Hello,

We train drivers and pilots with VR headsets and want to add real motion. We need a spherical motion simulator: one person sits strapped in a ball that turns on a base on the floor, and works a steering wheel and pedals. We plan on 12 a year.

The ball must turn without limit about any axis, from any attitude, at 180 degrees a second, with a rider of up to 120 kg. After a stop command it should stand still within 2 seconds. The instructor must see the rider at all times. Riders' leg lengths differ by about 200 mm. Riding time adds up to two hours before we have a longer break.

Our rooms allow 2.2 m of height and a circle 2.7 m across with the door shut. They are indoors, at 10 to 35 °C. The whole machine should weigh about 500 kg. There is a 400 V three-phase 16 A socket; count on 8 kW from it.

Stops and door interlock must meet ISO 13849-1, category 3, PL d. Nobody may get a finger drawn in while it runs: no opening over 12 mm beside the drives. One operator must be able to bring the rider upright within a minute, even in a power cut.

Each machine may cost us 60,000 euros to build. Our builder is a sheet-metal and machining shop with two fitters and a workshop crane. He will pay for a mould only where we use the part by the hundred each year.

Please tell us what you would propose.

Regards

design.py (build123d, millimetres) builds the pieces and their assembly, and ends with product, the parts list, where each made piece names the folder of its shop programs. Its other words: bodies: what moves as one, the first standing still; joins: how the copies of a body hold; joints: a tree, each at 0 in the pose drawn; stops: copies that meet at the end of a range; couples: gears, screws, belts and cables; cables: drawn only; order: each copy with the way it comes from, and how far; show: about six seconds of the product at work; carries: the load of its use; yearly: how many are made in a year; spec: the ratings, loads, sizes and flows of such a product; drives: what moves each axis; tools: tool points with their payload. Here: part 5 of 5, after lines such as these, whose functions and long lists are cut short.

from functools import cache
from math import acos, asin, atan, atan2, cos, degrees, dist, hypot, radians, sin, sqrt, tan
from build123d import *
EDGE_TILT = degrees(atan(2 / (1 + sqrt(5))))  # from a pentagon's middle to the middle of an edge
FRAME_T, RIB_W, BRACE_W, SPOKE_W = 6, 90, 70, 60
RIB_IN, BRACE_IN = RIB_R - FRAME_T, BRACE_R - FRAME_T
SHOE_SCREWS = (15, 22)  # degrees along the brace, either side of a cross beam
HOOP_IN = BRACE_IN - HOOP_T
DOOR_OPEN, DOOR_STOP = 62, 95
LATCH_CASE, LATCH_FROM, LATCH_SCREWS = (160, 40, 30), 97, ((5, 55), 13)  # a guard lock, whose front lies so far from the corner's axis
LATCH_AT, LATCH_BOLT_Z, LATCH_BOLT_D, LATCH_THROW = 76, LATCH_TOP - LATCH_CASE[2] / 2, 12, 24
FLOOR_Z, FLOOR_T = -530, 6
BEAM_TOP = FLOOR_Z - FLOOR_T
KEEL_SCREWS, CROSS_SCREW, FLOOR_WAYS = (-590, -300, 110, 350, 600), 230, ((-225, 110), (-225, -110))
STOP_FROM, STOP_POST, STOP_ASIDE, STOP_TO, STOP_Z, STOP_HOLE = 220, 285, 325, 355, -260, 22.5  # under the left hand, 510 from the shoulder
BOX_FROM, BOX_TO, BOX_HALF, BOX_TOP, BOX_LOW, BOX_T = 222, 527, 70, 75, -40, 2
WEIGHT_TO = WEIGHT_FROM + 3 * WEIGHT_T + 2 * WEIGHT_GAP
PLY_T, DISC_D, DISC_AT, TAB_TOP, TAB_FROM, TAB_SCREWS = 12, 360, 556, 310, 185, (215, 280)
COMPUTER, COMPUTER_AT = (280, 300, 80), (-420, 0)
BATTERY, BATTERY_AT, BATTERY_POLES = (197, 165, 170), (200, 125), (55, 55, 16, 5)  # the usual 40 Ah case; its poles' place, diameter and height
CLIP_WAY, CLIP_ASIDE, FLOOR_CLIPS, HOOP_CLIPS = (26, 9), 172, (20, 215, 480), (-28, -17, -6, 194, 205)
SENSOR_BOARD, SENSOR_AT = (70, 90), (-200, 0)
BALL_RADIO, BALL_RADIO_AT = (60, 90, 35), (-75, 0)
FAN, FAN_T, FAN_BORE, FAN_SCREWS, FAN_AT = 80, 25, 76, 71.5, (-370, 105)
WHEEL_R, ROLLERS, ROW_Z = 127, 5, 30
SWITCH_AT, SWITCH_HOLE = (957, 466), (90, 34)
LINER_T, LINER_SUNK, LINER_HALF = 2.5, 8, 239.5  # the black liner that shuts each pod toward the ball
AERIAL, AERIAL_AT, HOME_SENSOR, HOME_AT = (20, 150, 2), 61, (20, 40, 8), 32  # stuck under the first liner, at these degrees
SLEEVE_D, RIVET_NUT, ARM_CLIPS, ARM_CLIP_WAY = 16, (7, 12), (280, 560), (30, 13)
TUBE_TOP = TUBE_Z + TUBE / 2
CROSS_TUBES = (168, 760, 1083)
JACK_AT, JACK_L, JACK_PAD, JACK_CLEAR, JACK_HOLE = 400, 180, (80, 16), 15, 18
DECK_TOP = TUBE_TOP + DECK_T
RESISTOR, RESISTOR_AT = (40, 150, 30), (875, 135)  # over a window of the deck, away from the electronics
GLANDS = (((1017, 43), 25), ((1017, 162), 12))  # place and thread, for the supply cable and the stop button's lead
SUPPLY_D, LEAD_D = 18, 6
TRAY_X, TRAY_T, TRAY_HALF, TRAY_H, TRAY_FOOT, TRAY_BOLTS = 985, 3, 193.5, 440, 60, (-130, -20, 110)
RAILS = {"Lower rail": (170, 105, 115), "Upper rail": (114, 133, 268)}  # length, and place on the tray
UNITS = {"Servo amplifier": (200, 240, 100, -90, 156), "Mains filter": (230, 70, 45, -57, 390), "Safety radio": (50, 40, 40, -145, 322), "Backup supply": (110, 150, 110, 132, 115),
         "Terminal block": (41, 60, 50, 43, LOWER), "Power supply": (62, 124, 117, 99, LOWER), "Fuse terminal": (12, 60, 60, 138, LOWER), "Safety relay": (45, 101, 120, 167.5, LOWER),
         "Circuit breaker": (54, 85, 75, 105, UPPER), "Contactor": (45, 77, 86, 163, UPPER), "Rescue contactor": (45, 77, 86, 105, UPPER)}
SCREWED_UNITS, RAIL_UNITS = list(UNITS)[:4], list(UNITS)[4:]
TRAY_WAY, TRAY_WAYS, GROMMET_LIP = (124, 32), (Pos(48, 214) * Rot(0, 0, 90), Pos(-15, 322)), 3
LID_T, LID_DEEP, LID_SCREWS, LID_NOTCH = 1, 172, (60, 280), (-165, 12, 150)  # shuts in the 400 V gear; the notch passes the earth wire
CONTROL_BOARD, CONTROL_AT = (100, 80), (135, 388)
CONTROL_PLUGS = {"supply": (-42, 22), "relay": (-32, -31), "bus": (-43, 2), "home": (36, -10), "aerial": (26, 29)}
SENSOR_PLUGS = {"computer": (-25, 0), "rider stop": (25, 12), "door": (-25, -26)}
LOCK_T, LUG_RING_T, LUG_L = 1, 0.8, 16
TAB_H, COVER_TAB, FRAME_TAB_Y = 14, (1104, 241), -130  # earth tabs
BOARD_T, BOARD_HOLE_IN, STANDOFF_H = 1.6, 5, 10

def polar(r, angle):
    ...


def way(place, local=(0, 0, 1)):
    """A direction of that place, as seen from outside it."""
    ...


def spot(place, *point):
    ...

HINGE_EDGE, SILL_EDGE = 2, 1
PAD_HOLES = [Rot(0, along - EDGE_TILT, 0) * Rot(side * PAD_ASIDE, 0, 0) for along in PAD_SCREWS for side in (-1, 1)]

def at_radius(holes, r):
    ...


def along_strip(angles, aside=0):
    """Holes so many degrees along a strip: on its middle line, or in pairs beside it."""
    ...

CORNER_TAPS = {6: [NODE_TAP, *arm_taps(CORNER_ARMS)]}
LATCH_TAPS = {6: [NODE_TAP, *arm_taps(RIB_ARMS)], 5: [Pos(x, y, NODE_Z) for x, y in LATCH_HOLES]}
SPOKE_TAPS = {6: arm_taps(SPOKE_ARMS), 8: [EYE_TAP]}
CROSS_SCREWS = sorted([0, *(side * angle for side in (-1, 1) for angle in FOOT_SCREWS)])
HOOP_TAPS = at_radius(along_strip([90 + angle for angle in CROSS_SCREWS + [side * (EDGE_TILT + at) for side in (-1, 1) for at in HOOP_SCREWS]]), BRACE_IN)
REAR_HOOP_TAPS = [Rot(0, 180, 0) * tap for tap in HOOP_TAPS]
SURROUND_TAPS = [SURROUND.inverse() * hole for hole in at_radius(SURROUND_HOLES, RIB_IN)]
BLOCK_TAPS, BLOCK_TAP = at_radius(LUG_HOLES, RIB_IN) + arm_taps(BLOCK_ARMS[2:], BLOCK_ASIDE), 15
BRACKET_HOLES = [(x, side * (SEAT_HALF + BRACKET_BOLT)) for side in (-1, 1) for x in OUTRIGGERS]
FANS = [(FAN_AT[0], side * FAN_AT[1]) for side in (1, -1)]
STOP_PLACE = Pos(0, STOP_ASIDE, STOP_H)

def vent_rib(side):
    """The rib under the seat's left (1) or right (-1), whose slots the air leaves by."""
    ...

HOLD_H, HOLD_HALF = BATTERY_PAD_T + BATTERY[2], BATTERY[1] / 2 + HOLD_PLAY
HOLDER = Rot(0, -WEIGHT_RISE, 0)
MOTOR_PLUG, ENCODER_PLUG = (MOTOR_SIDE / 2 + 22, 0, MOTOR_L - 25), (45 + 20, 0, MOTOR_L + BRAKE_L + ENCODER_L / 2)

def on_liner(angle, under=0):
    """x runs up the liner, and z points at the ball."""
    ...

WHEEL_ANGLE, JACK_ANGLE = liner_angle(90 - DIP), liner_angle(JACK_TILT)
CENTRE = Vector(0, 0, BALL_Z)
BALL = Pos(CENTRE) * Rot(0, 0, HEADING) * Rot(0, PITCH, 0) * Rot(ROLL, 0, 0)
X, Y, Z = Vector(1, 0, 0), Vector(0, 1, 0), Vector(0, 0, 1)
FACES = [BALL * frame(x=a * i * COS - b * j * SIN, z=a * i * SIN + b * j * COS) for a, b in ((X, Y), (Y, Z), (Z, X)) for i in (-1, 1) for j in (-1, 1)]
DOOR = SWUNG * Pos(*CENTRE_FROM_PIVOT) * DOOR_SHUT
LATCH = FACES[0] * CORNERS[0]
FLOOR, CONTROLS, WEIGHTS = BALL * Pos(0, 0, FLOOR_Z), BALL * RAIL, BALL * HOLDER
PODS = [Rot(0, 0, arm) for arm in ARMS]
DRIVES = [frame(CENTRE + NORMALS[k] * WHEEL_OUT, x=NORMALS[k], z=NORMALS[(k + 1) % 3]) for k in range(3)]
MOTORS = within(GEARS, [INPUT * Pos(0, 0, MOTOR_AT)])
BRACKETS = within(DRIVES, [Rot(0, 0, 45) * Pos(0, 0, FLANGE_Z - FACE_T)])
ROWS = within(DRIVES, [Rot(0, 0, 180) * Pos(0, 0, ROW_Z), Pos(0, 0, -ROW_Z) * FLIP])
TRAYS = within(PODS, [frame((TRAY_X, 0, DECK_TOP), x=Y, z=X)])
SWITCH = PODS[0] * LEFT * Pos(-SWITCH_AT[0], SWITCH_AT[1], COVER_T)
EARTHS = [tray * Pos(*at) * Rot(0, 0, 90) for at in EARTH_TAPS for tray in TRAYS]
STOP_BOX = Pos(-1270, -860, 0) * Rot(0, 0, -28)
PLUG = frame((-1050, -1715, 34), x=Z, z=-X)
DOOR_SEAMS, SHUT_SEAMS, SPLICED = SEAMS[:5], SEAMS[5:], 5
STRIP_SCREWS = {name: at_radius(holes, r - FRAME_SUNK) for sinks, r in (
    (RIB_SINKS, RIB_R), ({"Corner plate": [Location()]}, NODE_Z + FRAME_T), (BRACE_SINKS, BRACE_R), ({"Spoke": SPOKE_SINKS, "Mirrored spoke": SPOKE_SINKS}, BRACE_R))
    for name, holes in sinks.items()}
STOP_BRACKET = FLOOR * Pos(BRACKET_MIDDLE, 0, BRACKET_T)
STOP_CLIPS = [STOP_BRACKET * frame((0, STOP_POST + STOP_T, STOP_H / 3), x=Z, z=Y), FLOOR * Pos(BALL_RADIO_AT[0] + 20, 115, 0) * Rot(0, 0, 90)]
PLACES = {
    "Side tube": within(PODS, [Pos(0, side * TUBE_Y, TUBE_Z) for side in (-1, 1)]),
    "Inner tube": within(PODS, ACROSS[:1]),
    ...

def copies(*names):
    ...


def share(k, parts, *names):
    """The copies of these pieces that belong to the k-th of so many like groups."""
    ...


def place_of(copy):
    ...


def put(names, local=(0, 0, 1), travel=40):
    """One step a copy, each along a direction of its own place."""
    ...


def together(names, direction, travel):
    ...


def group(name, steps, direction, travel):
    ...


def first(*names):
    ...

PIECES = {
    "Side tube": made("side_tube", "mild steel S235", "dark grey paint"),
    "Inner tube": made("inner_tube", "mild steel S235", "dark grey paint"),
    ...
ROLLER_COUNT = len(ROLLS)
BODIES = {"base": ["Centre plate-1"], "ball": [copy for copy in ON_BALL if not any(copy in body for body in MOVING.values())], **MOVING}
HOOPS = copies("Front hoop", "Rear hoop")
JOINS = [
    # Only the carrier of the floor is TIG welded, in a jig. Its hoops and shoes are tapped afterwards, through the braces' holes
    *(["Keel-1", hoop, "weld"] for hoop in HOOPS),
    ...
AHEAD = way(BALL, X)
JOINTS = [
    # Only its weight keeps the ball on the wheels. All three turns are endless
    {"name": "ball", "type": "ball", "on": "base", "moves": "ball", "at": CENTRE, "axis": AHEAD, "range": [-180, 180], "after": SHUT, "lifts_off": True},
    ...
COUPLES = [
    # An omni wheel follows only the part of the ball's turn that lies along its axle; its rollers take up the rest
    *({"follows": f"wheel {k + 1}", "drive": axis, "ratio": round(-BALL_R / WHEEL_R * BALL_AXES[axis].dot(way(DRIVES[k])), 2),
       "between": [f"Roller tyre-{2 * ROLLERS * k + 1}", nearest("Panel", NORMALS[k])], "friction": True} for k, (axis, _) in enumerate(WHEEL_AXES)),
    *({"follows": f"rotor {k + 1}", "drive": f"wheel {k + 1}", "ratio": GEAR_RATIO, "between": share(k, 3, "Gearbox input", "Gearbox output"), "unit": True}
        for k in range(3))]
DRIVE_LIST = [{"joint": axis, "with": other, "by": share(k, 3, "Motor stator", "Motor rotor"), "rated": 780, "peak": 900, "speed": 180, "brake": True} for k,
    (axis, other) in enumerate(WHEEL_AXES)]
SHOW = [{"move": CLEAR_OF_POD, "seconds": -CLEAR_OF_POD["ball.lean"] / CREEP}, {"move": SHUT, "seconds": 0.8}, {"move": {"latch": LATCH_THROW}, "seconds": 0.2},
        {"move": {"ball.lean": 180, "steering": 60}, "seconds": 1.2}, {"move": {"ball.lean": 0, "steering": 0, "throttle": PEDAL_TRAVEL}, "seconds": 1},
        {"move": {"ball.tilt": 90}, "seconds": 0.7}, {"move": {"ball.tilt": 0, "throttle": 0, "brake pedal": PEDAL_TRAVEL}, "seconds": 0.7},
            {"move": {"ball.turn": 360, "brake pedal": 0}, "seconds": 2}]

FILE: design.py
# Rails
#   400 V three-phase, 16 A: plug (the lockable isolator) > terminal block > breaker > contactor > filter > amplifier 1 > 2 > 3, all under the trays' lids.
#     Nothing uses the neutral, and nothing over 24 V reaches a cover. The mains links carry three phases, earth and the amplifiers' common DC link
#   earth: terminal block and mains links > each tray > its arm of the frame > its cover, each on a screw or tab of its own
#   24 V, 10 A, in the base: power supply, behind the breaker and turned on by the main switch > fuse terminal
#     > 8 A way > amplifier 1 > 2 > 3, on 1.5 mm2 cores of the bus links: brake 1.25 A, logic and fan 0.5 A each, 5.3 A in all
#     > 2 A way > safety relay (0.3 A) > safety radio and contactor coils (0.3 A);  and control board (0.2 A, fused at 1 A) > home sensor
#   48 V, 2.5 Ah, fused at 20 A, on the second tray: backup supply, charged from the mains link > rescue contactor > DC link.
#     Its 24 V output takes over the bus links' cores when the mains fails, and through them the fuse terminal; it lasts 25 minutes
#   25.6 V, 40 Ah, fused at 60 A, in the ball: two batteries, linked in series > computer (14 A) > steering wheel (2 A), two fans (0.4 A each), ball radio, door lock and sensor board
#   5 V, 2 A: computer > headset and pedals.  3.3 V, 0.5 A or more: the converter on each board
# Drivers and inputs
#   each motor (6 A, 18 A peak) and its brake: its amplifier, by the motor cable;  each encoder: its amplifier, by the encoder cable
#   each braking resistor and its thermal switch: its amplifier, by the resistor link;  each duct's fan: computer, by its own lead
#   amplifiers: control board, by the bus cable (CAN);  steering wheel, pedals, headset and sensor board: computer, each by its own cable
#   attitude: the sensor board's inertial sensor, by radio to the control board, whose aerial looks through the plastic liner
#   heading: the home sensor, on the control board, finds the hoop's magnet in a slow level turn at switch-on and after each ride
# Stops, category 3, PL d; no program of the two boards takes part
#   operator's stop: both contacts > safety relay, by the stop lead
#   rider's stop and door lock: both channels of each > ball radio > safety radio > safety relay; 0.1 s of silence counts as a stop
#   safety relay: orders a quick stop, and after 1.4 s, when the ball stands, opens both channels of safe torque off (in the bus links) and the contactor; the brakes fall in.
#     It restarts only on the reset button, and only if the contactor's mirror contact has closed; it also stops when the control board's pulses cease
#   door: the lock reports only when it reads the door's actuator and its bolt is thrown and locked. A spring keeps it locked; the relay sends the unlocking
#     current back over the two radios once the brakes have been in for 1 s. Until it is locked the drives stay off, but for a safely limited creep
#     while the operator holds the second button
# Rescue, by one operator who stands at the stop box
#   With the key turned and the second button held, the relay passes over the rider's stop, the door lock, the radio and the board's pulses, and allows the same creep.
#     The thumb stick, wired by the stop lead to the first amplifier, turns the ball upright and its door clear: half a turn takes 18 s. The key release opens the door
#   Without mains the relay closes the rescue contactor in place of the main one, and the backup supply drives that creep
#   Should a drive itself fail, the brake levers are latched open under the skirts; the shorted motors damp the ball, whose weight lies low and turns the seat down.
# No cable joins ball and base.
def cable(body, d, corners, finish="black rubber"):
    """Straight runs between the corners, each of which is rounded as widely as its neighbours allow."""
    corners = [Vector(corner) for corner in corners]
    runs = [b - a for a, b in zip(corners, corners[1:])]
    room = [min(run.length if k in (0, len(runs) - 1) else run.length / 2, 8 * d) - 0.5 for k, run in enumerate(runs)]
    ends = [0, *map(min, room, room[1:]), 0]
    through = []
    for k, run in enumerate(runs):
        along = run.normalized()
        through += [[body, corners[k] + along * ends[k], along], [body, corners[k + 1] - along * ends[k + 1], along]]
    return {"d": d, "finish": finish, "through": through}


def on(place, *points):
    return [spot(place, *point) for point in points]


def terminal(name, side, along, height):
    """A place on a unit's top (0, 1), bottom (0, -1), left (-1, 0) or right (1, 0), so far along that side and off the tray."""
    wide, high, _, x, y = UNITS[name]
    return x + (side[0] * wide / 2 or along), y + (side[1] * high / 2 or along), height


def plug(plugs, at, name, height=0):
    return at[0] + plugs[name][0], at[1] + plugs[name][1], STANDOFF_H + BOARD_T + height


EARTH = "#a8c020 rubber"
TOP, BOTTOM, ON_LEFT, ON_RIGHT = (0, 1), (0, -1), (-1, 0), (1, 0)
LANE_Z, WAY_X = DECK_TOP + 22, TRAY_WAYS[0].position.X


def from_amplifier(k, along, behind):
    """Out of the amplifier's plugs, and back through the grommet beside them."""
    x, y, z = terminal("Servo amplifier", ON_RIGHT, along, 60)
    return on(TRAYS[k], (x, y, z), (WAY_X, y, z), (WAY_X, y, -behind))


def pod_link(k, d, leaves, arrives, lane, behind):
    """From one amplifier to the next, through the clips on the side tubes."""
    low = TUBE_TOP + d / 2
    high = lambda along: DECK_TOP + UNITS["Servo amplifier"][4] + along
    route = lambda side, along: [(TRAY_X - behind, side * lane, high(along)), (TRAY_X - behind - 20, side * lane, LANE_Z), (CROSS_TUBES[1], side * lane, LANE_Z),
                                 (ARM_CLIPS[1] + 90, side * lane, low), (ARM_CLIPS[0] - 40, side * lane, low)]
    return cable("base", d, [*from_amplifier(k, leaves, behind), *on(PODS[k], *route(1, leaves), (lane / sqrt(3), lane, low)),
                             *on(PODS[k + 1], *route(-1, arrives)[::-1]), *from_amplifier(k + 1, arrives, behind)[::-1]], "grey rubber")


def pod_cables(k):
    lug = on(EARTHS[k], (0, LUG_L + 14, LOCK_T + 2.4), (0, LUG_L, LOCK_T + 2.4))
    earth = terminal("Servo amplifier", ON_RIGHT, -101, LOCK_T + 2.4) if k else terminal("Terminal block", BOTTOM, -15, 12)
    frame_tab, cover_tab = PLACES["Frame earth tab"][k], PLACES["Cover earth tab"][k]
    power, encoder = (on(MOTORS[k], (x + out, y, z), (x, y, z)) for (x, y, z), out in ((MOTOR_PLUG, 45), (ENCODER_PLUG, 70)))
    return [cable("base", 10, [*from_amplifier(k, 17, 45), *on(PODS[k], *MOTOR_LANE), *power], "orange rubber"),
            cable("base", 6, [*from_amplifier(k, 28, 30), *on(PODS[k], *ENCODER_LANE), *encoder], "green rubber"),
            cable("base", 6, [*from_amplifier(k, 6, 25), *on(PLACES["Braking resistor"][k], (0, -65, 110), (0, -65, RESISTOR[2] - 10))], "white rubber"),
            cable("base", 3, on(TRAYS[k], earth) + lug[k > 0:], EARTH),
            cable("base", 3, [*on(EARTHS[k + 3], (0, LUG_L, LOCK_T + 2.4), (0, LUG_L + 20, LOCK_T + 2.4), (0, LUG_L + 20, 60)),
                *on(TRAYS[k], (LID_NOTCH[0], 24, LID_NOTCH[2] - 8), (LID_NOTCH[0], -12, LID_NOTCH[2] - 8)), *on(frame_tab, (0, 0, 36), (0, 0, TAB_H))], EARTH),
            cable("base", 3, [*on(frame_tab, (0, -0.4, TAB_H - 4), (0, -22, TAB_H - 4), (-60, -22, 25), (-85, 40, 25)),
                *on(PODS[k], *COVER_LOOP), *on(cover_tab, (0, -40, TAB_H - 4), (0, -0.4, TAB_H - 4))], EARTH)]


def on_tray(d, *corners, k=0, finish="black rubber"):
    return cable("base", d, on(TRAYS[k], *corners), finish)


def control(name, height=0):
    return plug(CONTROL_PLUGS, CONTROL_AT, name, height)


def sensor(name, height=0):
    x, y, z = plug(SENSOR_PLUGS, SENSOR_AT, name, height)
    return x, y, FLOOR_Z + z


def radio(side, along, height, out=0):
    """A place on a side of the ball radio, as for a terminal, or so far out from it."""
    x, y = (k * (size / 2 + out) or along for k, size in zip(side, BALL_RADIO))
    return BALL_RADIO_AT[0] + x, BALL_RADIO_AT[1] + y, FLOOR_Z + height


def by_upper_way(d, along, start, *behind):
    """From a place on the first tray, back through its upper grommet."""
    x, y, _ = TRAY_WAYS[1].position
    return cable("base", d, [*on(TRAYS[0], *start, (x + along, y, start[-1][2]), (x + along, y, -15)), *behind])


def under_liner(angle, y, under):
    return spot(PODS[0] * on_liner(angle, LINER_T + under), 0, y, 0)


def computer(y, height, ahead=0):
    return COMPUTER_AT[0] + COMPUTER[0] / 2 + ahead, y, FLOOR_Z + height


def pole(end, side, below=0):
    """The rear (-1) or front (1) pole of the right (-1) or left (1) battery."""
    x, y, _, high = BATTERY_POLES
    return BATTERY_AT[0] + end * x, side * (BATTERY_AT[1] - y), BEAM_TOP - HOLD_H - high - below


def on_the_hoop(y, d, *rises):
    return on(BALL, *((x, y, z) for x, z in (polar(HOOP_IN - d / 2 - 0.5, rise) for rise in rises)))


def up_the_hoop(side, d, aside):
    """Through the clips: along the floor past the pedals, up the hoop's inner face, and back beside the rail."""
    floor = [(x, side * (CLIP_ASIDE + 4 - aside), FLOOR_Z + d / 2 + 0.5) for x in (-40, 622 - aside)]
    return on(BALL, *floor) + on_the_hoop(side * aside, d, -36.5 + aside / 8, *range(-31, -3, 3)) + on(CONTROLS, (750, side * (46 + aside), -25),
        (610, side * (38 + aside), 0))


MOTOR_LANE, ENCODER_LANE = [(935, -152, 290), (770, -152, 215)], [(952, -172, 300), (790, -172, 200), (660, -190, 190)]
SUPPLY_GLAND, LEAD_GLAND = ((y, x - TRAY_X) for (x, y), _ in GLANDS)
COVER_LOOP = [(1040, -229, 260), (860, -229, 260), (860, -229, 340), (1040, -229, 340)]  # the cover is drawn out 300 before its two leads are pulled off
SWITCH_LOOP = [(150, 322, -15), (150, 230, -15), (150, 130, -25), (170, 130, -125), (160, SWITCH_AT[1] - DECK_TOP, -65)]
HEADSET_LOOP = [(170, 60, -260), (-110, -40, -330), (-110, 90, -330), (260, 150, -340)]  # 1.5 m lie free, to reach the rider's head
CABLES = [
    cable("base", SUPPLY_D, [*on(PLUG, (0, 0, 0), (0, 0, -70)), (-860, -1713, 9), (-476, -1689, 9), (-117, -1625, 9), (71, -1446, 9), (99, -1281, 9),
                       *on(TRAYS[0], (SUPPLY_GLAND[0], 22 - DECK_TOP, SUPPLY_GLAND[1]), terminal("Terminal block", BOTTOM, 0, SUPPLY_GLAND[1]))], "orange rubber"),
    cable("base", LEAD_D, [*on(STOP_BOX, (35, 0, 15), (90, 0, 15)), (-1068, -969, 3), (-790, -919, 3), (-674, -1158, 3), (-510, -1274, 3), (-210, -1203, 3),
        (-120, -1110, 3), (60, -1030, 3),
                      *on(TRAYS[0], (LEAD_GLAND[0], 6 - DECK_TOP, LEAD_GLAND[1]), terminal("Safety relay", BOTTOM, LEAD_GLAND[0] - UNITS["Safety relay"][3], LEAD_GLAND[1]))]),
    on_tray(8, (45, 140, 47.5), (45, 140, 88), (45, 290, 88), (50, 338, 62), (105, 338, 50), terminal("Circuit breaker", TOP, 0, 50)),
    on_tray(8, terminal("Circuit breaker", BOTTOM, 0, 45), (105, 198, 45), (163, 198, 45), terminal("Contactor", BOTTOM, 0, 45)),
    on_tray(8, terminal("Contactor", TOP, 0, 58), (163, 345, 58), (120, 378, 62), (90, 372, 30), terminal("Mains filter", ON_RIGHT, -18, 25)),
    on_tray(8, terminal("Mains filter", BOTTOM, 45, 25), terminal("Servo amplifier", TOP, 78, 25)),
    on_tray(6, terminal("Circuit breaker", BOTTOM, -17, 45), terminal("Power supply", TOP, -11, 45)),
    on_tray(5, terminal("Power supply", BOTTOM, 6, 50), (105, 34, 50), (138, 34, 50), terminal("Fuse terminal", BOTTOM, 0, 50), finish="red rubber"),
    on_tray(5, terminal("Fuse terminal", TOP, 0, 52), (138, 186, 52), (110, 186, 76), terminal("Servo amplifier", ON_RIGHT, 30, 76), finish="red rubber"),
    on_tray(4, terminal("Fuse terminal", BOTTOM, 0, 20), (138, 48, 20), (178, 48, 20), terminal("Safety relay", BOTTOM, 10.5, 20), finish="red rubber"),
    on_tray(4, terminal("Fuse terminal", TOP, -1.5, 16), (136.5, 325, 16), (125, 400, 44), control("supply", 32), control("supply"), finish="red rubber"),
    on_tray(5, terminal("Safety radio", BOTTOM, 15, 30), (-130, 286, 30), (-100, 286, 72), (70, 286, 72), (70, 212, 102), (158, 212, 102), terminal("Safety relay", TOP, -9.5, 102)),
    on_tray(6, terminal("Safety relay", TOP, 5, 110), (172.5, 200, 110), (60, 200, 108), terminal("Servo amplifier", ON_RIGHT, 44, 76), finish="yellow rubber"),
    on_tray(5, terminal("Safety relay", TOP, 10.5, 25), terminal("Contactor", BOTTOM, 15, 25)),
    on_tray(4, terminal("Safety relay", TOP, 19, 42), (189.5, 215, 42), (189.5, 322, 42), control("relay", 26), control("relay")),
    by_upper_way(5, 52, [terminal("Power supply", TOP, -27, 22), (72, 322, 22)], *on(TRAYS[0], *SWITCH_LOOP), *on(SWITCH, (25, 0, -60), (25, 0, -30))),
    by_upper_way(3, -45, [terminal("Safety radio", ON_RIGHT, 0, 24)], *on(TRAYS[0], (30, 440, -12)), under_liner(AERIAL_AT, 45, 40), under_liner(AERIAL_AT, 45, AERIAL[2])),
    by_upper_way(2, -20, [control("aerial"), control("aerial", 42), (60, 345, 52)], *on(TRAYS[0], (50, 440, -12)), under_liner(AERIAL_AT, 65, 40), under_liner(AERIAL_AT, 65, AERIAL[2])),
    by_upper_way(4, 42, [control("home"), control("home", 34), (70, 346, 40)], *on(TRAYS[0], (70, 345, -15), (172, 345, -20)), *(under_liner(angle, 172, 6) for angle in range(56, 34, -5)),
                 under_liner(HOME_AT, 120, 4), under_liner(HOME_AT, HOME_SENSOR[1] / 2, 4)),
    on_tray(6, control("bus"), control("bus", 44), (0, 335, 62), terminal("Servo amplifier", TOP, 90, 55), finish="grey rubber"),
    on_tray(6, terminal("Backup supply", TOP, -27, 50), terminal("Rescue contactor", BOTTOM, 0, 50), k=1, finish="red rubber"),
    on_tray(6, terminal("Rescue contactor", TOP, 0, 50), (105, 332, 50), (-10, 332, 50), terminal("Servo amplifier", TOP, 80, 50), k=1, finish="red rubber"),
    on_tray(4, terminal("Rescue contactor", ON_LEFT, 0, 75), terminal("Servo amplifier", ON_RIGHT, 112, 75), k=1, finish="yellow rubber"),
    *(on_tray(6, terminal("Backup supply", ON_LEFT, y, 50), terminal("Servo amplifier", ON_RIGHT, y - 41, 50), k=1) for y in (-20, 10)),
    *(each for k in range(3) for each in pod_cables(k)),
    *(pod_link(k, *link) for k in range(2) for link in ((12, 42, 56, 208, 48), (8, 80, 70, 219, 32))),
    *(cable("ball", 8, on(BALL, pole(-1, side), pole(-1, side, 30), (x, y, pole(-1, side, 30)[2]), (x, y, FLOOR_Z + 55), computer(y, 55)), finish)
      for side, (x, y), finish in zip((1, -1), FLOOR_WAYS, ("red rubber", "black rubber"))),
    cable("ball", 8, on(BALL, pole(1, 1), pole(1, 1, 30), pole(1, -1, 30), pole(1, -1))),
    cable("ball", 5, on(BALL, computer(0, 45), sensor("computer", 33.4), sensor("computer"))),
    cable("ball", 4, on(BALL, computer(65, 15), computer(65, 15, 30), (-200, 65, FLOOR_Z + 3), (220, 65, FLOOR_Z + 3), (245, 65, FLOOR_Z + 9),
        (270, 65, FLOOR_Z + 9))),
    cable("ball", 7, on(BALL, computer(-135, 25), computer(-135, 25, 100)) + up_the_hoop(-1, 7, 8) + on(CONTROLS, (545, -30, 47), (BOX_FROM - 21, -30, 47))),
    cable("ball", 5, on(BALL, computer(135, 25), computer(135, 25, 100)) + up_the_hoop(1, 5, 8)
        + on(CONTROLS, (545, 34, 43), (480, 34, 43), (400, 8, 37), (290, 8, 37), (262, 30, 47), (212, 30, 47), (200, 110, 20))
        + on(BALL, *HEADSET_LOOP) + on(CONTROLS, (365, 150, -60), (365, 130, 105), (365, 85, 105))),
    *(cable("ball", 3, on(BALL, (x + FAN / 2, y, BEAM_TOP - 15), (way_x - 11, way_y - side * 10, BEAM_TOP - 15), (way_x - 11, way_y - side * 10, FLOOR_Z + 18),
        computer(way_y - side * 10, 18))) for side, (x, y), (way_x, way_y) in zip((1, -1), FANS, FLOOR_WAYS)),
    cable("ball", 4, on(BALL, computer(-60, 12), radio(ON_LEFT, -60, 12, 45), radio(ON_LEFT, -35, 12, 20), radio(ON_LEFT, -35, 12))),
    *(cable("ball", 3, on(BALL, radio(ON_LEFT, sensor(name)[1], 20), radio(ON_LEFT, sensor(name)[1], 20, 20), sensor(name, 25), sensor(name))) for name in ("rider stop", "door")),
    cable("ball", 5, on(STOP_BRACKET * STOP_PLACE, (0, 0, -38), (0, 0, -80)) + on(STOP_CLIPS[0], (50, 0, 3), (-50, 0, 3))
          + on(FLOOR, (-250, STOP_POST + 9, 12), (BALL_RADIO_AT[0] + 20, 275, 10), (BALL_RADIO_AT[0] + 20, 165, 14)) + on(STOP_CLIPS[1], (20, 0, 4), (-25, 0, 4))
          + on(BALL, radio(TOP, 20, 14))),
    cable("ball", 6, on(LATCH, (LATCH_CASE[0] - LATCH_FROM, 0, LATCH_BOLT_Z), (LATCH_CASE[0] - LATCH_FROM + 45, 0, LATCH_BOLT_Z))
          + on(BALL, (-842, -70, -20)) + on_the_hoop(0, 6, *range(187, 213, 3))
              + on(BALL, (-600, -165, FLOOR_Z + 4), (-190, -175, FLOOR_Z + 4), (-150, -165, FLOOR_Z + 40), radio(BOTTOM, -20, 40, 60), radio(BOTTOM, -20, 15))),
]


# ---- Order of assembly
UP, DOWN = (0, 0, 1), (0, 0, -1)


def arm_steps(k):
    mine = lambda *names: share(k, 3, *names)
    steps = first(mine("Side tube")[0]) + put(mine("Inner tube", "Deck tube", "Cross tube", "Jack tube"), UP, 60) + put(mine("Side tube")[1:], Y, 60)
    steps += put(mine("Fitted sleeve", "Crush sleeve", "Frame earth tab"), UP, 60) + put(mine("Rivet nut"), DOWN, 20)
    steps += [{"put": [copy], "path": [way(place_of(copy), -Z * 30), Z * 60]} for copy in mine("Liner nut")]
    steps += put(mine("Foot post"), DOWN, 60) + put(mine("Jack"), UP, JACK_L) + put(mine("Jack nut"), UP, 60)
    return steps + [step for n in range(3) for step in group(
        f"foot {3 * k + n + 1}", first(mine("Levelling foot")[n]) + put([mine("Foot nut")[n]], UP, 60), DOWN, 60)]


def roller_steps(k):
    mine = lambda name: share(k, ROLLER_COUNT, name)
    return [*first(*mine("Roller core")), *put(mine("Roller tyre"), UP, 90),  # the tyre is cured round the core in its mould
            *put(mine("Needle bearing"), UP, 25), *put(mine("Roller axle"), UP, 120)]

def wheel_steps(k):
    steps = first(f"Wheel hub-{k + 1}")
    for row, outer in enumerate(share(k, 3, "Back wheel plate", "Outer wheel plate"), 2 * k):
        steps += put(share(row, 6, "Inner wheel plate"), UP, 60)
        for n in range(row * ROLLERS, (row + 1) * ROLLERS):
            steps += group(f"roller {n + 1}", roller_steps(n), way(ROWS[row]), 60)
        steps += put([outer], DOWN, 60) + together(share(row, 6, "Lug screw"), way(ROWS[row]), 60)
    return steps + together(share(k, 3, "Hub screw"), -way(DRIVES[k]), 90)


def drive_steps(k):
    mine, axle = lambda *names: share(k, 3, *names), way(DRIVES[k])
    rings = list(zip(mine("Shaft bearing inner"), mine("Shaft bearing outer")))
    shaft = first(*mine("Wheel shaft")) + together(rings[0], -axle, 120) + together(rings[1], axle, 120)
    return [*first(*mine("Deck")), *put(mine("Deck rib"), -Y), *put(mine("Bracket face"), -X, 60), *(step for stay in mine("Bracket stay")
        for step in together([stay], way(BRACKETS[k], Z - X), 200)),
            {"put": mine("Braking resistor"), "path": [Z * 5, way(PODS[k], Y * 150)]}, *put(mine("Resistor screw")),
            *group(f"spindle {k + 1}", first(*mine("Bearing housing")) + group(f"shaft {k + 1}", shaft, axle, 180) + put(mine("Gearbox key"), UP, 20), axle, 160),
            *together(mine("Gearbox case", "Gearbox output", "Gearbox input"), axle, 100), *together(mine("Gearbox screw"), -axle, 60),
            *together(mine("Motor stator", "Motor rotor", "Motor brake", "Motor encoder"), way(MOTORS[k]), 70),
                *together(mine("Motor screw"), way(MOTORS[k]), 40), *put(mine("Clamp screw"), UP, 70),
            *put(mine("Hub key"), UP, 20), *group(f"wheel {k + 1}", wheel_steps(k), -axle, 110), *put(mine("Shaft cap", "Shaft lock washer", "Shaft cap screw"))]


def tray_steps(k):
    mine = lambda *names: [copy for copy in copies(*names) if way(place_of(copy)).dot(way(TRAYS[k])) > 0.99]
    steps = together([f"Tray-{k + 1}"], UP, 60) + together(share(k, 3, "Tray screw"), UP, 30) + put([f"Grommet-{k + 1}"], UP, 20)
    if k == 0:
        steps += put(["Grommet-4", *copies("Supply gland", "Lead gland", "Supply gland nut", "Lead gland nut")], UP, 25)
        steps += together(copies("Standoff")[:4], way(TRAYS[0]), 20) + put(["Control board-1"]) + together(copies("Board screw")[:4], way(TRAYS[0]), 20)
    for names in ((*SCREWED_UNITS, *RAILS), ["Unit screw"], RAIL_UNITS):
        steps += together(mine(*names), way(TRAYS[k]), 130) if mine(*names) else []
    return steps + put(mine("Earth washer", "Earth lug", "Earth screw"), UP, 130) + put([f"Tray lid-{k + 1}"], UP, 200) + put(share(k, 3, "Lid screw"), UP, 20)


def liner_steps(k):
    mine, inward = lambda *names: share(k, 3, *names), way(PODS[k] * on_liner(WHEEL_ANGLE))
    steps = first(*mine("Pod liner")) + together(mine("Liner rib"), -inward, 60) + together(mine("Nip collar"), inward, 40) + put(mine("Collar screw"), UP, 20)
    if k == 0:
        steps += put(["Aerial-1", "Home sensor-1"], DOWN, 20)
    feet = [{"put": [copy], "path": [way(place_of(copy), Z * 60), -Z * 100]} for copy in mine("Liner foot screw")]
    return group(f"liner {k + 1}", steps, inward, 200) + put(mine("Liner screw"), UP, 20) + feet


def frame_laps():
    """Each screw of the frame, with the strip that it passes through and the piece that it is screwed into."""
    taps = {"Front hoop": HOOP_TAPS, "Rear hoop": REAR_HOOP_TAPS, "Corner gusset": CORNER_TAPS[6], "Latch gusset": LATCH_TAPS[6], "Splice plate": LATCH_TAPS[6],
            "Spoke plate": SPOKE_TAPS[6], "Cross plate": at_radius(along_strip(CROSS_SCREWS), BRACE_IN), "Beam shoe": at_radius(along_strip(SHOE_SCREWS), BRACE_IN),
            "Hinge block": BLOCK_TAPS, "Door surround": SURROUND_TAPS}
    mouths = {tuple((place_of(copy) * tap).position): copy for name in taps for copy in copies(name) for tap in taps[name]}
    strips = [copy for name, holes in STRIP_SCREWS.items() for copy in copies(name) for _ in holes]
    seats = [tuple(spot(place, 0, 0, -FRAME_T)) for place in PLACES["Frame screw"]]
    return [(screw, strip, mouths[min(mouths, key=lambda mouth: dist(mouth, at))]) for screw, strip, at in zip(copies("Frame screw"), strips, seats)]


def strip_steps(strip, laps):
    """From outside. A rib of the doorway brings its bar of the surround with it."""
    screws = [(screw, plate) for screw, through, plate in laps if through == strip and "surround" in plate]
    if not screws:
        return put([strip], UP, 80)
    return group(strip.lower(), first(strip) + put([screws[0][1]], -Y, 40) + put([screw for screw, _ in screws], UP, 25), way(place_of(strip)), 80)


def plate_steps(plate):
    """From inside, by way of the door's opening; the lowest pass beside the keel."""
    inward = -way(place_of(plate))
    start = place_of(plate).position - inward * (BRACE_IN - 80)
    aside = 200 if abs(inward.dot(AHEAD)) < 0.1 else 0, 200 if inward.dot(LEFTWARD) < -0.1 else -200, 100
    past_beams = [way(BALL, aside), ABOVE * 400] if inward.dot(ABOVE) > 0.8 else []
    return [{"put": [plate], "path": [inward * 80, *past_beams, DOORWAY - sum(past_beams, start), way(FACES[0]) * 1200]}]


def frame_steps():
    """Outward from the floor's carrier: each strip and plate is screwed at once to what is there."""
    there, laps, steps = copies("Front hoop", "Rear hoop", "Beam shoe"), frame_laps(), []
    for copy in there:
        for _, strip, plate in [lap for lap in laps if copy in lap and "surround" not in lap[2]]:
            new = plate if copy == strip else strip
            if new not in there:
                there.append(new)
                screws = [screw for screw, *pair in laps if new in pair and all(piece in there for piece in pair)]
                steps += (strip_steps(new, laps) if new == strip else plate_steps(new)) + put(screws, UP, 25)
    return steps


ABOVE, LEFTWARD = way(BALL), way(BALL, Y)
RAIL_STEPS = [
    *first("Control rail-1"), *put(["Rail gusset-1"], -Y, 60), *put(copies("Gusset screw"), UP, 80), *put(copies("Bulkhead"), Y, 80),
        *put(["Wheel shelf-1"], DOWN, 60),
    *put(copies("Rail washer"), UP, 20), *put(copies("Shelf bolt", "Bulkhead bolt"), UP, 80), *put(["Cockpit nut-8"], UP, 30),
    *put(["Control box-1"], UP, 130), *put(copies("Box screw"), UP, 20),
    *together(["Steering base-1", "Steering wheel-1"], ABOVE - AHEAD * 0.6, 200), *put(copies("Steering screw"), UP, 30)]
DOORWAY = spot(FACES[0], 0, 0, 350)


def by_door(names, *moves, **turn):
    """One step that comes in through the door's opening; the moves lead from its place to there, along the ball's own axes."""
    return [{"put": list(names), "path": [*(way(BALL, move) for move in moves), way(FACES[0]) * 1500], **turn}]


def handed_in(names, *moves):
    """Small pieces through the door's opening, one step each; the moves lift a piece off along its own axes."""
    return [{"put": [copy], "path": [*lifts, DOORWAY - sum(lifts, place_of(copy).position), way(FACES[0]) * 1200]}
            for copy in names for lifts in [[way(place_of(copy), move) for move in moves]]]


def duct_steps(k, side):
    """Seal, duct and fan, before the floor covers them."""
    inward, to_door = -way(vent_rib(side)), ((0, 0, 620), (150, -240 - side * 215, 0))
    return [*by_door([f"Duct seal-{k + 1}"], inward * 60, (130, 0, 0), *to_door), *by_door([copies("Left vent duct", "Right vent duct")[k]], inward * 30, (90, 0, 0), *to_door),
            *handed_in([f"Fan-{k + 1}"], Z * 200)]


def battery_steps(k, side):
    """In from beside the floor, and then a bracket over each end."""
    round_the_floor = (0, side * 230, 20), (0, 0, 300), (-BATTERY_AT[0], -side * (BATTERY_AT[1] + 230), 290)
    steps = by_door([f"Battery pad-{k + 1}"], (0, 0, -40), *round_the_floor) + by_door([f"Battery-{k + 1}"], (0, 0, -20), *round_the_floor)
    for bracket in share(k, 2, "Battery bracket"):
        steps += by_door([bracket], (0, 0, -5), way(BALL.inverse() * place_of(bracket), X * 28), (0, side * 230, 4), *round_the_floor[1:])
    return steps + handed_in(share(k, 2, "Battery screw"), Z * 30, Y * -side * 300, -Z * 600)


DOWN_THE_BAR = -way(HOLDER, X)
FRAME_STEPS = [
    *first("Keel-1"), *put(HOOPS, Y, 80), *put(copies("Cross beam", "Outrigger"), X, 80), *put(copies("Beam shoe"), UP, 40), *put(["Bar seat-1"], DOWN, 40),
    *frame_steps(), *put(copies("Splice screw"), UP, 25), *by_door(["Head pad-1"], (450, 0, -450)),
    *handed_in(["Home magnet-1", "Magnet screw-1"], Z * 60, -Y * 200)]
COCKPIT_STEPS = [
    *by_door(["Weight bar-1"], DOWN_THE_BAR * WEIGHT_TO), *handed_in(["Trim weight-3", "Weight spacer-2", "Trim weight-2", "Weight spacer-1", "Trim weight-1"],
        -Z * 500),
    *handed_in(["Weight washer-1", "Weight nut-1"], Z * 60),
    *(step for k, side in enumerate((-1, 1)) for step in by_door([f"Holder cheek-{k + 1}"], (0, side * 150, 0), (-490, 0, -200), (0, -side * 150, -360))),
    *handed_in(copies("Holder bolt"), Z * 200), *put(copies("Cockpit nut")[5:7], UP, 25), *handed_in(["Cover disc-1"], Z * DISC_AT),
        *handed_in(copies("Disc screw"), Z * 60),
    *(step for k, side in enumerate((1, -1)) for step in duct_steps(k, side)),
    *by_door(["Floor-1"], (0, 0, -FLOOR_Z), turn={"at": CENTRE, "axis": ABOVE, "angle": 90 - EDGE_TILT}), *handed_in(copies("Floor screw", "Fan screw", "Floor grommet"), Z * 60),
    *(step for k, side in enumerate((-1, 1)) for step in battery_steps(k, side)),
    *handed_in(["Computer-1"], Z * 200), *handed_in(copies("Case screw") + copies("Standoff")[4:] + ["Sensor board-1"] + copies("Board screw")[4:], Z * 150),
    *handed_in(["Ball radio-1", *copies("Radio screw", "Cable clip"), "Stop clip-2"], Z * 200),
    *(step for names in (["Latch plate-1"], ["Latch case-1", "Latch bolt-1"]) for step in by_door(names, way(BALL.inverse() * LATCH, -Z * 600))),
    *handed_in(copies("Latch screw"), Z * 200),
    {"group": "seat", "steps": [*first("Seat-1"), {"put": ["Crotch strap-1"], "in_place": "threaded"}, *put(["Crotch screw-1"], UP, 30)]},
    *by_door(["@seat"], (320, -210, -220), turn={"at": CENTRE, "axis": way(FACES[0], X), "angle": 90}),
    *by_door(["Seat bracket-1"], (0, -130, 0), (200, 0, 400)), *by_door(["Seat bracket-2"], (0, 130, 0), (450, 0, 400), (0, -400, 0)),
    *(step for bolt, (x, y) in zip(copies("Bracket bolt"), BRACKET_HOLES)
      for step in by_door([bolt], (0, 0, -70), (0, y / 2, 0), (0, 0, 430), (50 - x, 0, 0), (0, -1.5 * y - 400, 0))), *put(copies("Bracket nut"), UP, 30),
    {"put": ["Lap belt-1"], "in_place": "threaded"}, *put(copies("Seat screw")[:2] + ["Seat screw-4"], UP, 40), *handed_in(["Seat screw-3"], Z * 150),
    *put(["Anchor screw-1"], UP, 80), *put(["Anchor nut-1"], UP, 20), {"put": ["Shoulder harness-1"], "in_place": "threaded"},
    {"group": "rider stop", "steps": [*first("Stop bracket-1"), *put(["Rider stop-1", "Rider stop nut-1", "Stop clip-1"], UP, 45)]},
    *by_door(["@rider stop"], (0, 60, 0), (380, 0, 400), (0, -500, 0)), *put(copies("Stop screw"), UP, 40), *handed_in(copies("Stop nut"), Z * 30, X * 330, Z * 400),
    *by_door(["Pedal base-1", "Pedal-1", "Pedal-2"], (0, 0, 100), (-400, 0, 350)), *handed_in(copies("Pedal screw"), Z * 200),
    *put(["Rail cheek-1"], UP, 30), *put(["Rail cheek-2"], DOWN, 30), *put(copies("Cheek bolt")[2:], UP, 105), *put(copies("Cockpit nut")[2:5], UP, 25),
    {"group": "controls", "steps": RAIL_STEPS}, *by_door(["@controls"], (-130, 0, -190), (-210, -470, 150), (-1100, -300, -120)),
    *put(copies("Cheek bolt")[:2], UP, 100), *put(copies("Cockpit nut")[:2], UP, 25), *put(["Headset-1"], UP, 60),
    *by_door(["Hinge arm-1"], (-15, 25, 0), (-200, 0, 0)), *handed_in(copies("Friction washer", "Thrust washer"), Y * 200),
    *put(["Hinge bush-1"], DOWN, 30), *put(["Hinge bolt-1"], UP, 125),
    *put(["Hinge spring-1", "Hinge nut-1"], UP, 35)]
TOP_PANELS = (SPLICED, SPLICED + 2)  # left off while the ball hangs from the eyes in their braces


def panel_steps(numbers):
    return [step for k in numbers for step in put([f"Panel-{k}"], UP, 60) + put(share(k - 1, 11, "Panel screw"), UP, 30)]


DOOR_STEPS = [*first("Keeper-1"), *put(["Door actuator-1", *copies("Actuator screw")], UP, 20), *put(["Door panel-1"], UP, 60),
              *put(copies("Door screw")[len(PAD_HOLES):], UP, 30)]
BALL_STEPS = [
    *FRAME_STEPS, *COCKPIT_STEPS, *put(copies("Seam tape", "Door seal", "Tape screw", "Sill pad"), UP, 20), *panel_steps(k for k in range(1, 12) if k not in TOP_PANELS),
    *group("door", DOOR_STEPS, way(DOOR) + way(DOOR, X) * 0.3, 60), *put(copies("Door screw")[:len(PAD_HOLES)], UP, 30),
    *put(copies("Door wedge"), -Y, 30), *put(copies("Wedge screw"), UP, 35)]
ORDER = [
    *first("Centre plate-1"), *(step for k in range(3) for step in group(f"arm {k + 1}", arm_steps(k), way(PODS[k], X), 120)),
    *put(["Centre plate-2"]), *together(copies("Fitted bolt"), UP, 90), *together(copies("Fitted washer"), DOWN, 30), *together(copies("Frame nut")[:6], DOWN, 30),
    *(step for k in range(3) for step in group(f"drive {k + 1}", drive_steps(k), UP, 150)),
    *({"put": [bolt], "path": [(0, 0, 85), way(place_of(bolt), (0, (-150, 150)[k % 2], 0))]} for k, bolt in enumerate(copies("Frame bolt"))),
    *together(copies("Frame nut")[6:], DOWN, 30),
    *(step for k in range(3) for step in tray_steps(k)), *together(copies("Arm clip"), UP, 30), *(step for k in range(3) for step in liner_steps(k)),
    *(step for k, left in enumerate(copies("Switch pod side", "Left pod side")) for step in group(
        f"cover {k + 1}", first(f"Pod front-{k + 1}") + put([f"Right pod side-{k + 1}", f"Cover earth tab-{k + 1}", left]), way(PODS[k], X), 1100)
            + put(share(k, 3, "Cover screw"), UP, 20)),
    *put(["Main switch-1"], UP, 50), *group("ball", BALL_STEPS, UP, 800), *panel_steps(TOP_PANELS),
    *together(["Stop box-1", "Stop button-1"], UP, 60), *together(["Mains plug-1"], UP, 60)]

product = {
    "name": "Spherical full-motion simulator",
    "yearly": 12,
    "pieces": PIECES,
    "bodies": BODIES,
    "joins": JOINS,
    "joints": JOINTS,
    "stops": [{"joint": "door", "at": -DOOR_OPEN, "between": ["Door panel-1", "Door rib-1"]},
              {"joint": "door", "at": DOOR_STOP - DOOR_OPEN, "between": ["Hinge arm-1", f"Door surround-{HINGE_EDGE + 1}"]}],
    "couples": COUPLES,
    "drives": DRIVE_LIST,
    "tools": [{"on": "Seat-1", "at": spot(BALL, -315, 0, -85), "payload_kg": 120}],
    "carries": [{"on": ["Seat-1"], "newtons": 1200}],
    "cables": CABLES,
    "order": ORDER,
    "show": SHOW,
    "spec": {"grams": 500000, "volts": 400, "watts": 8000},
}
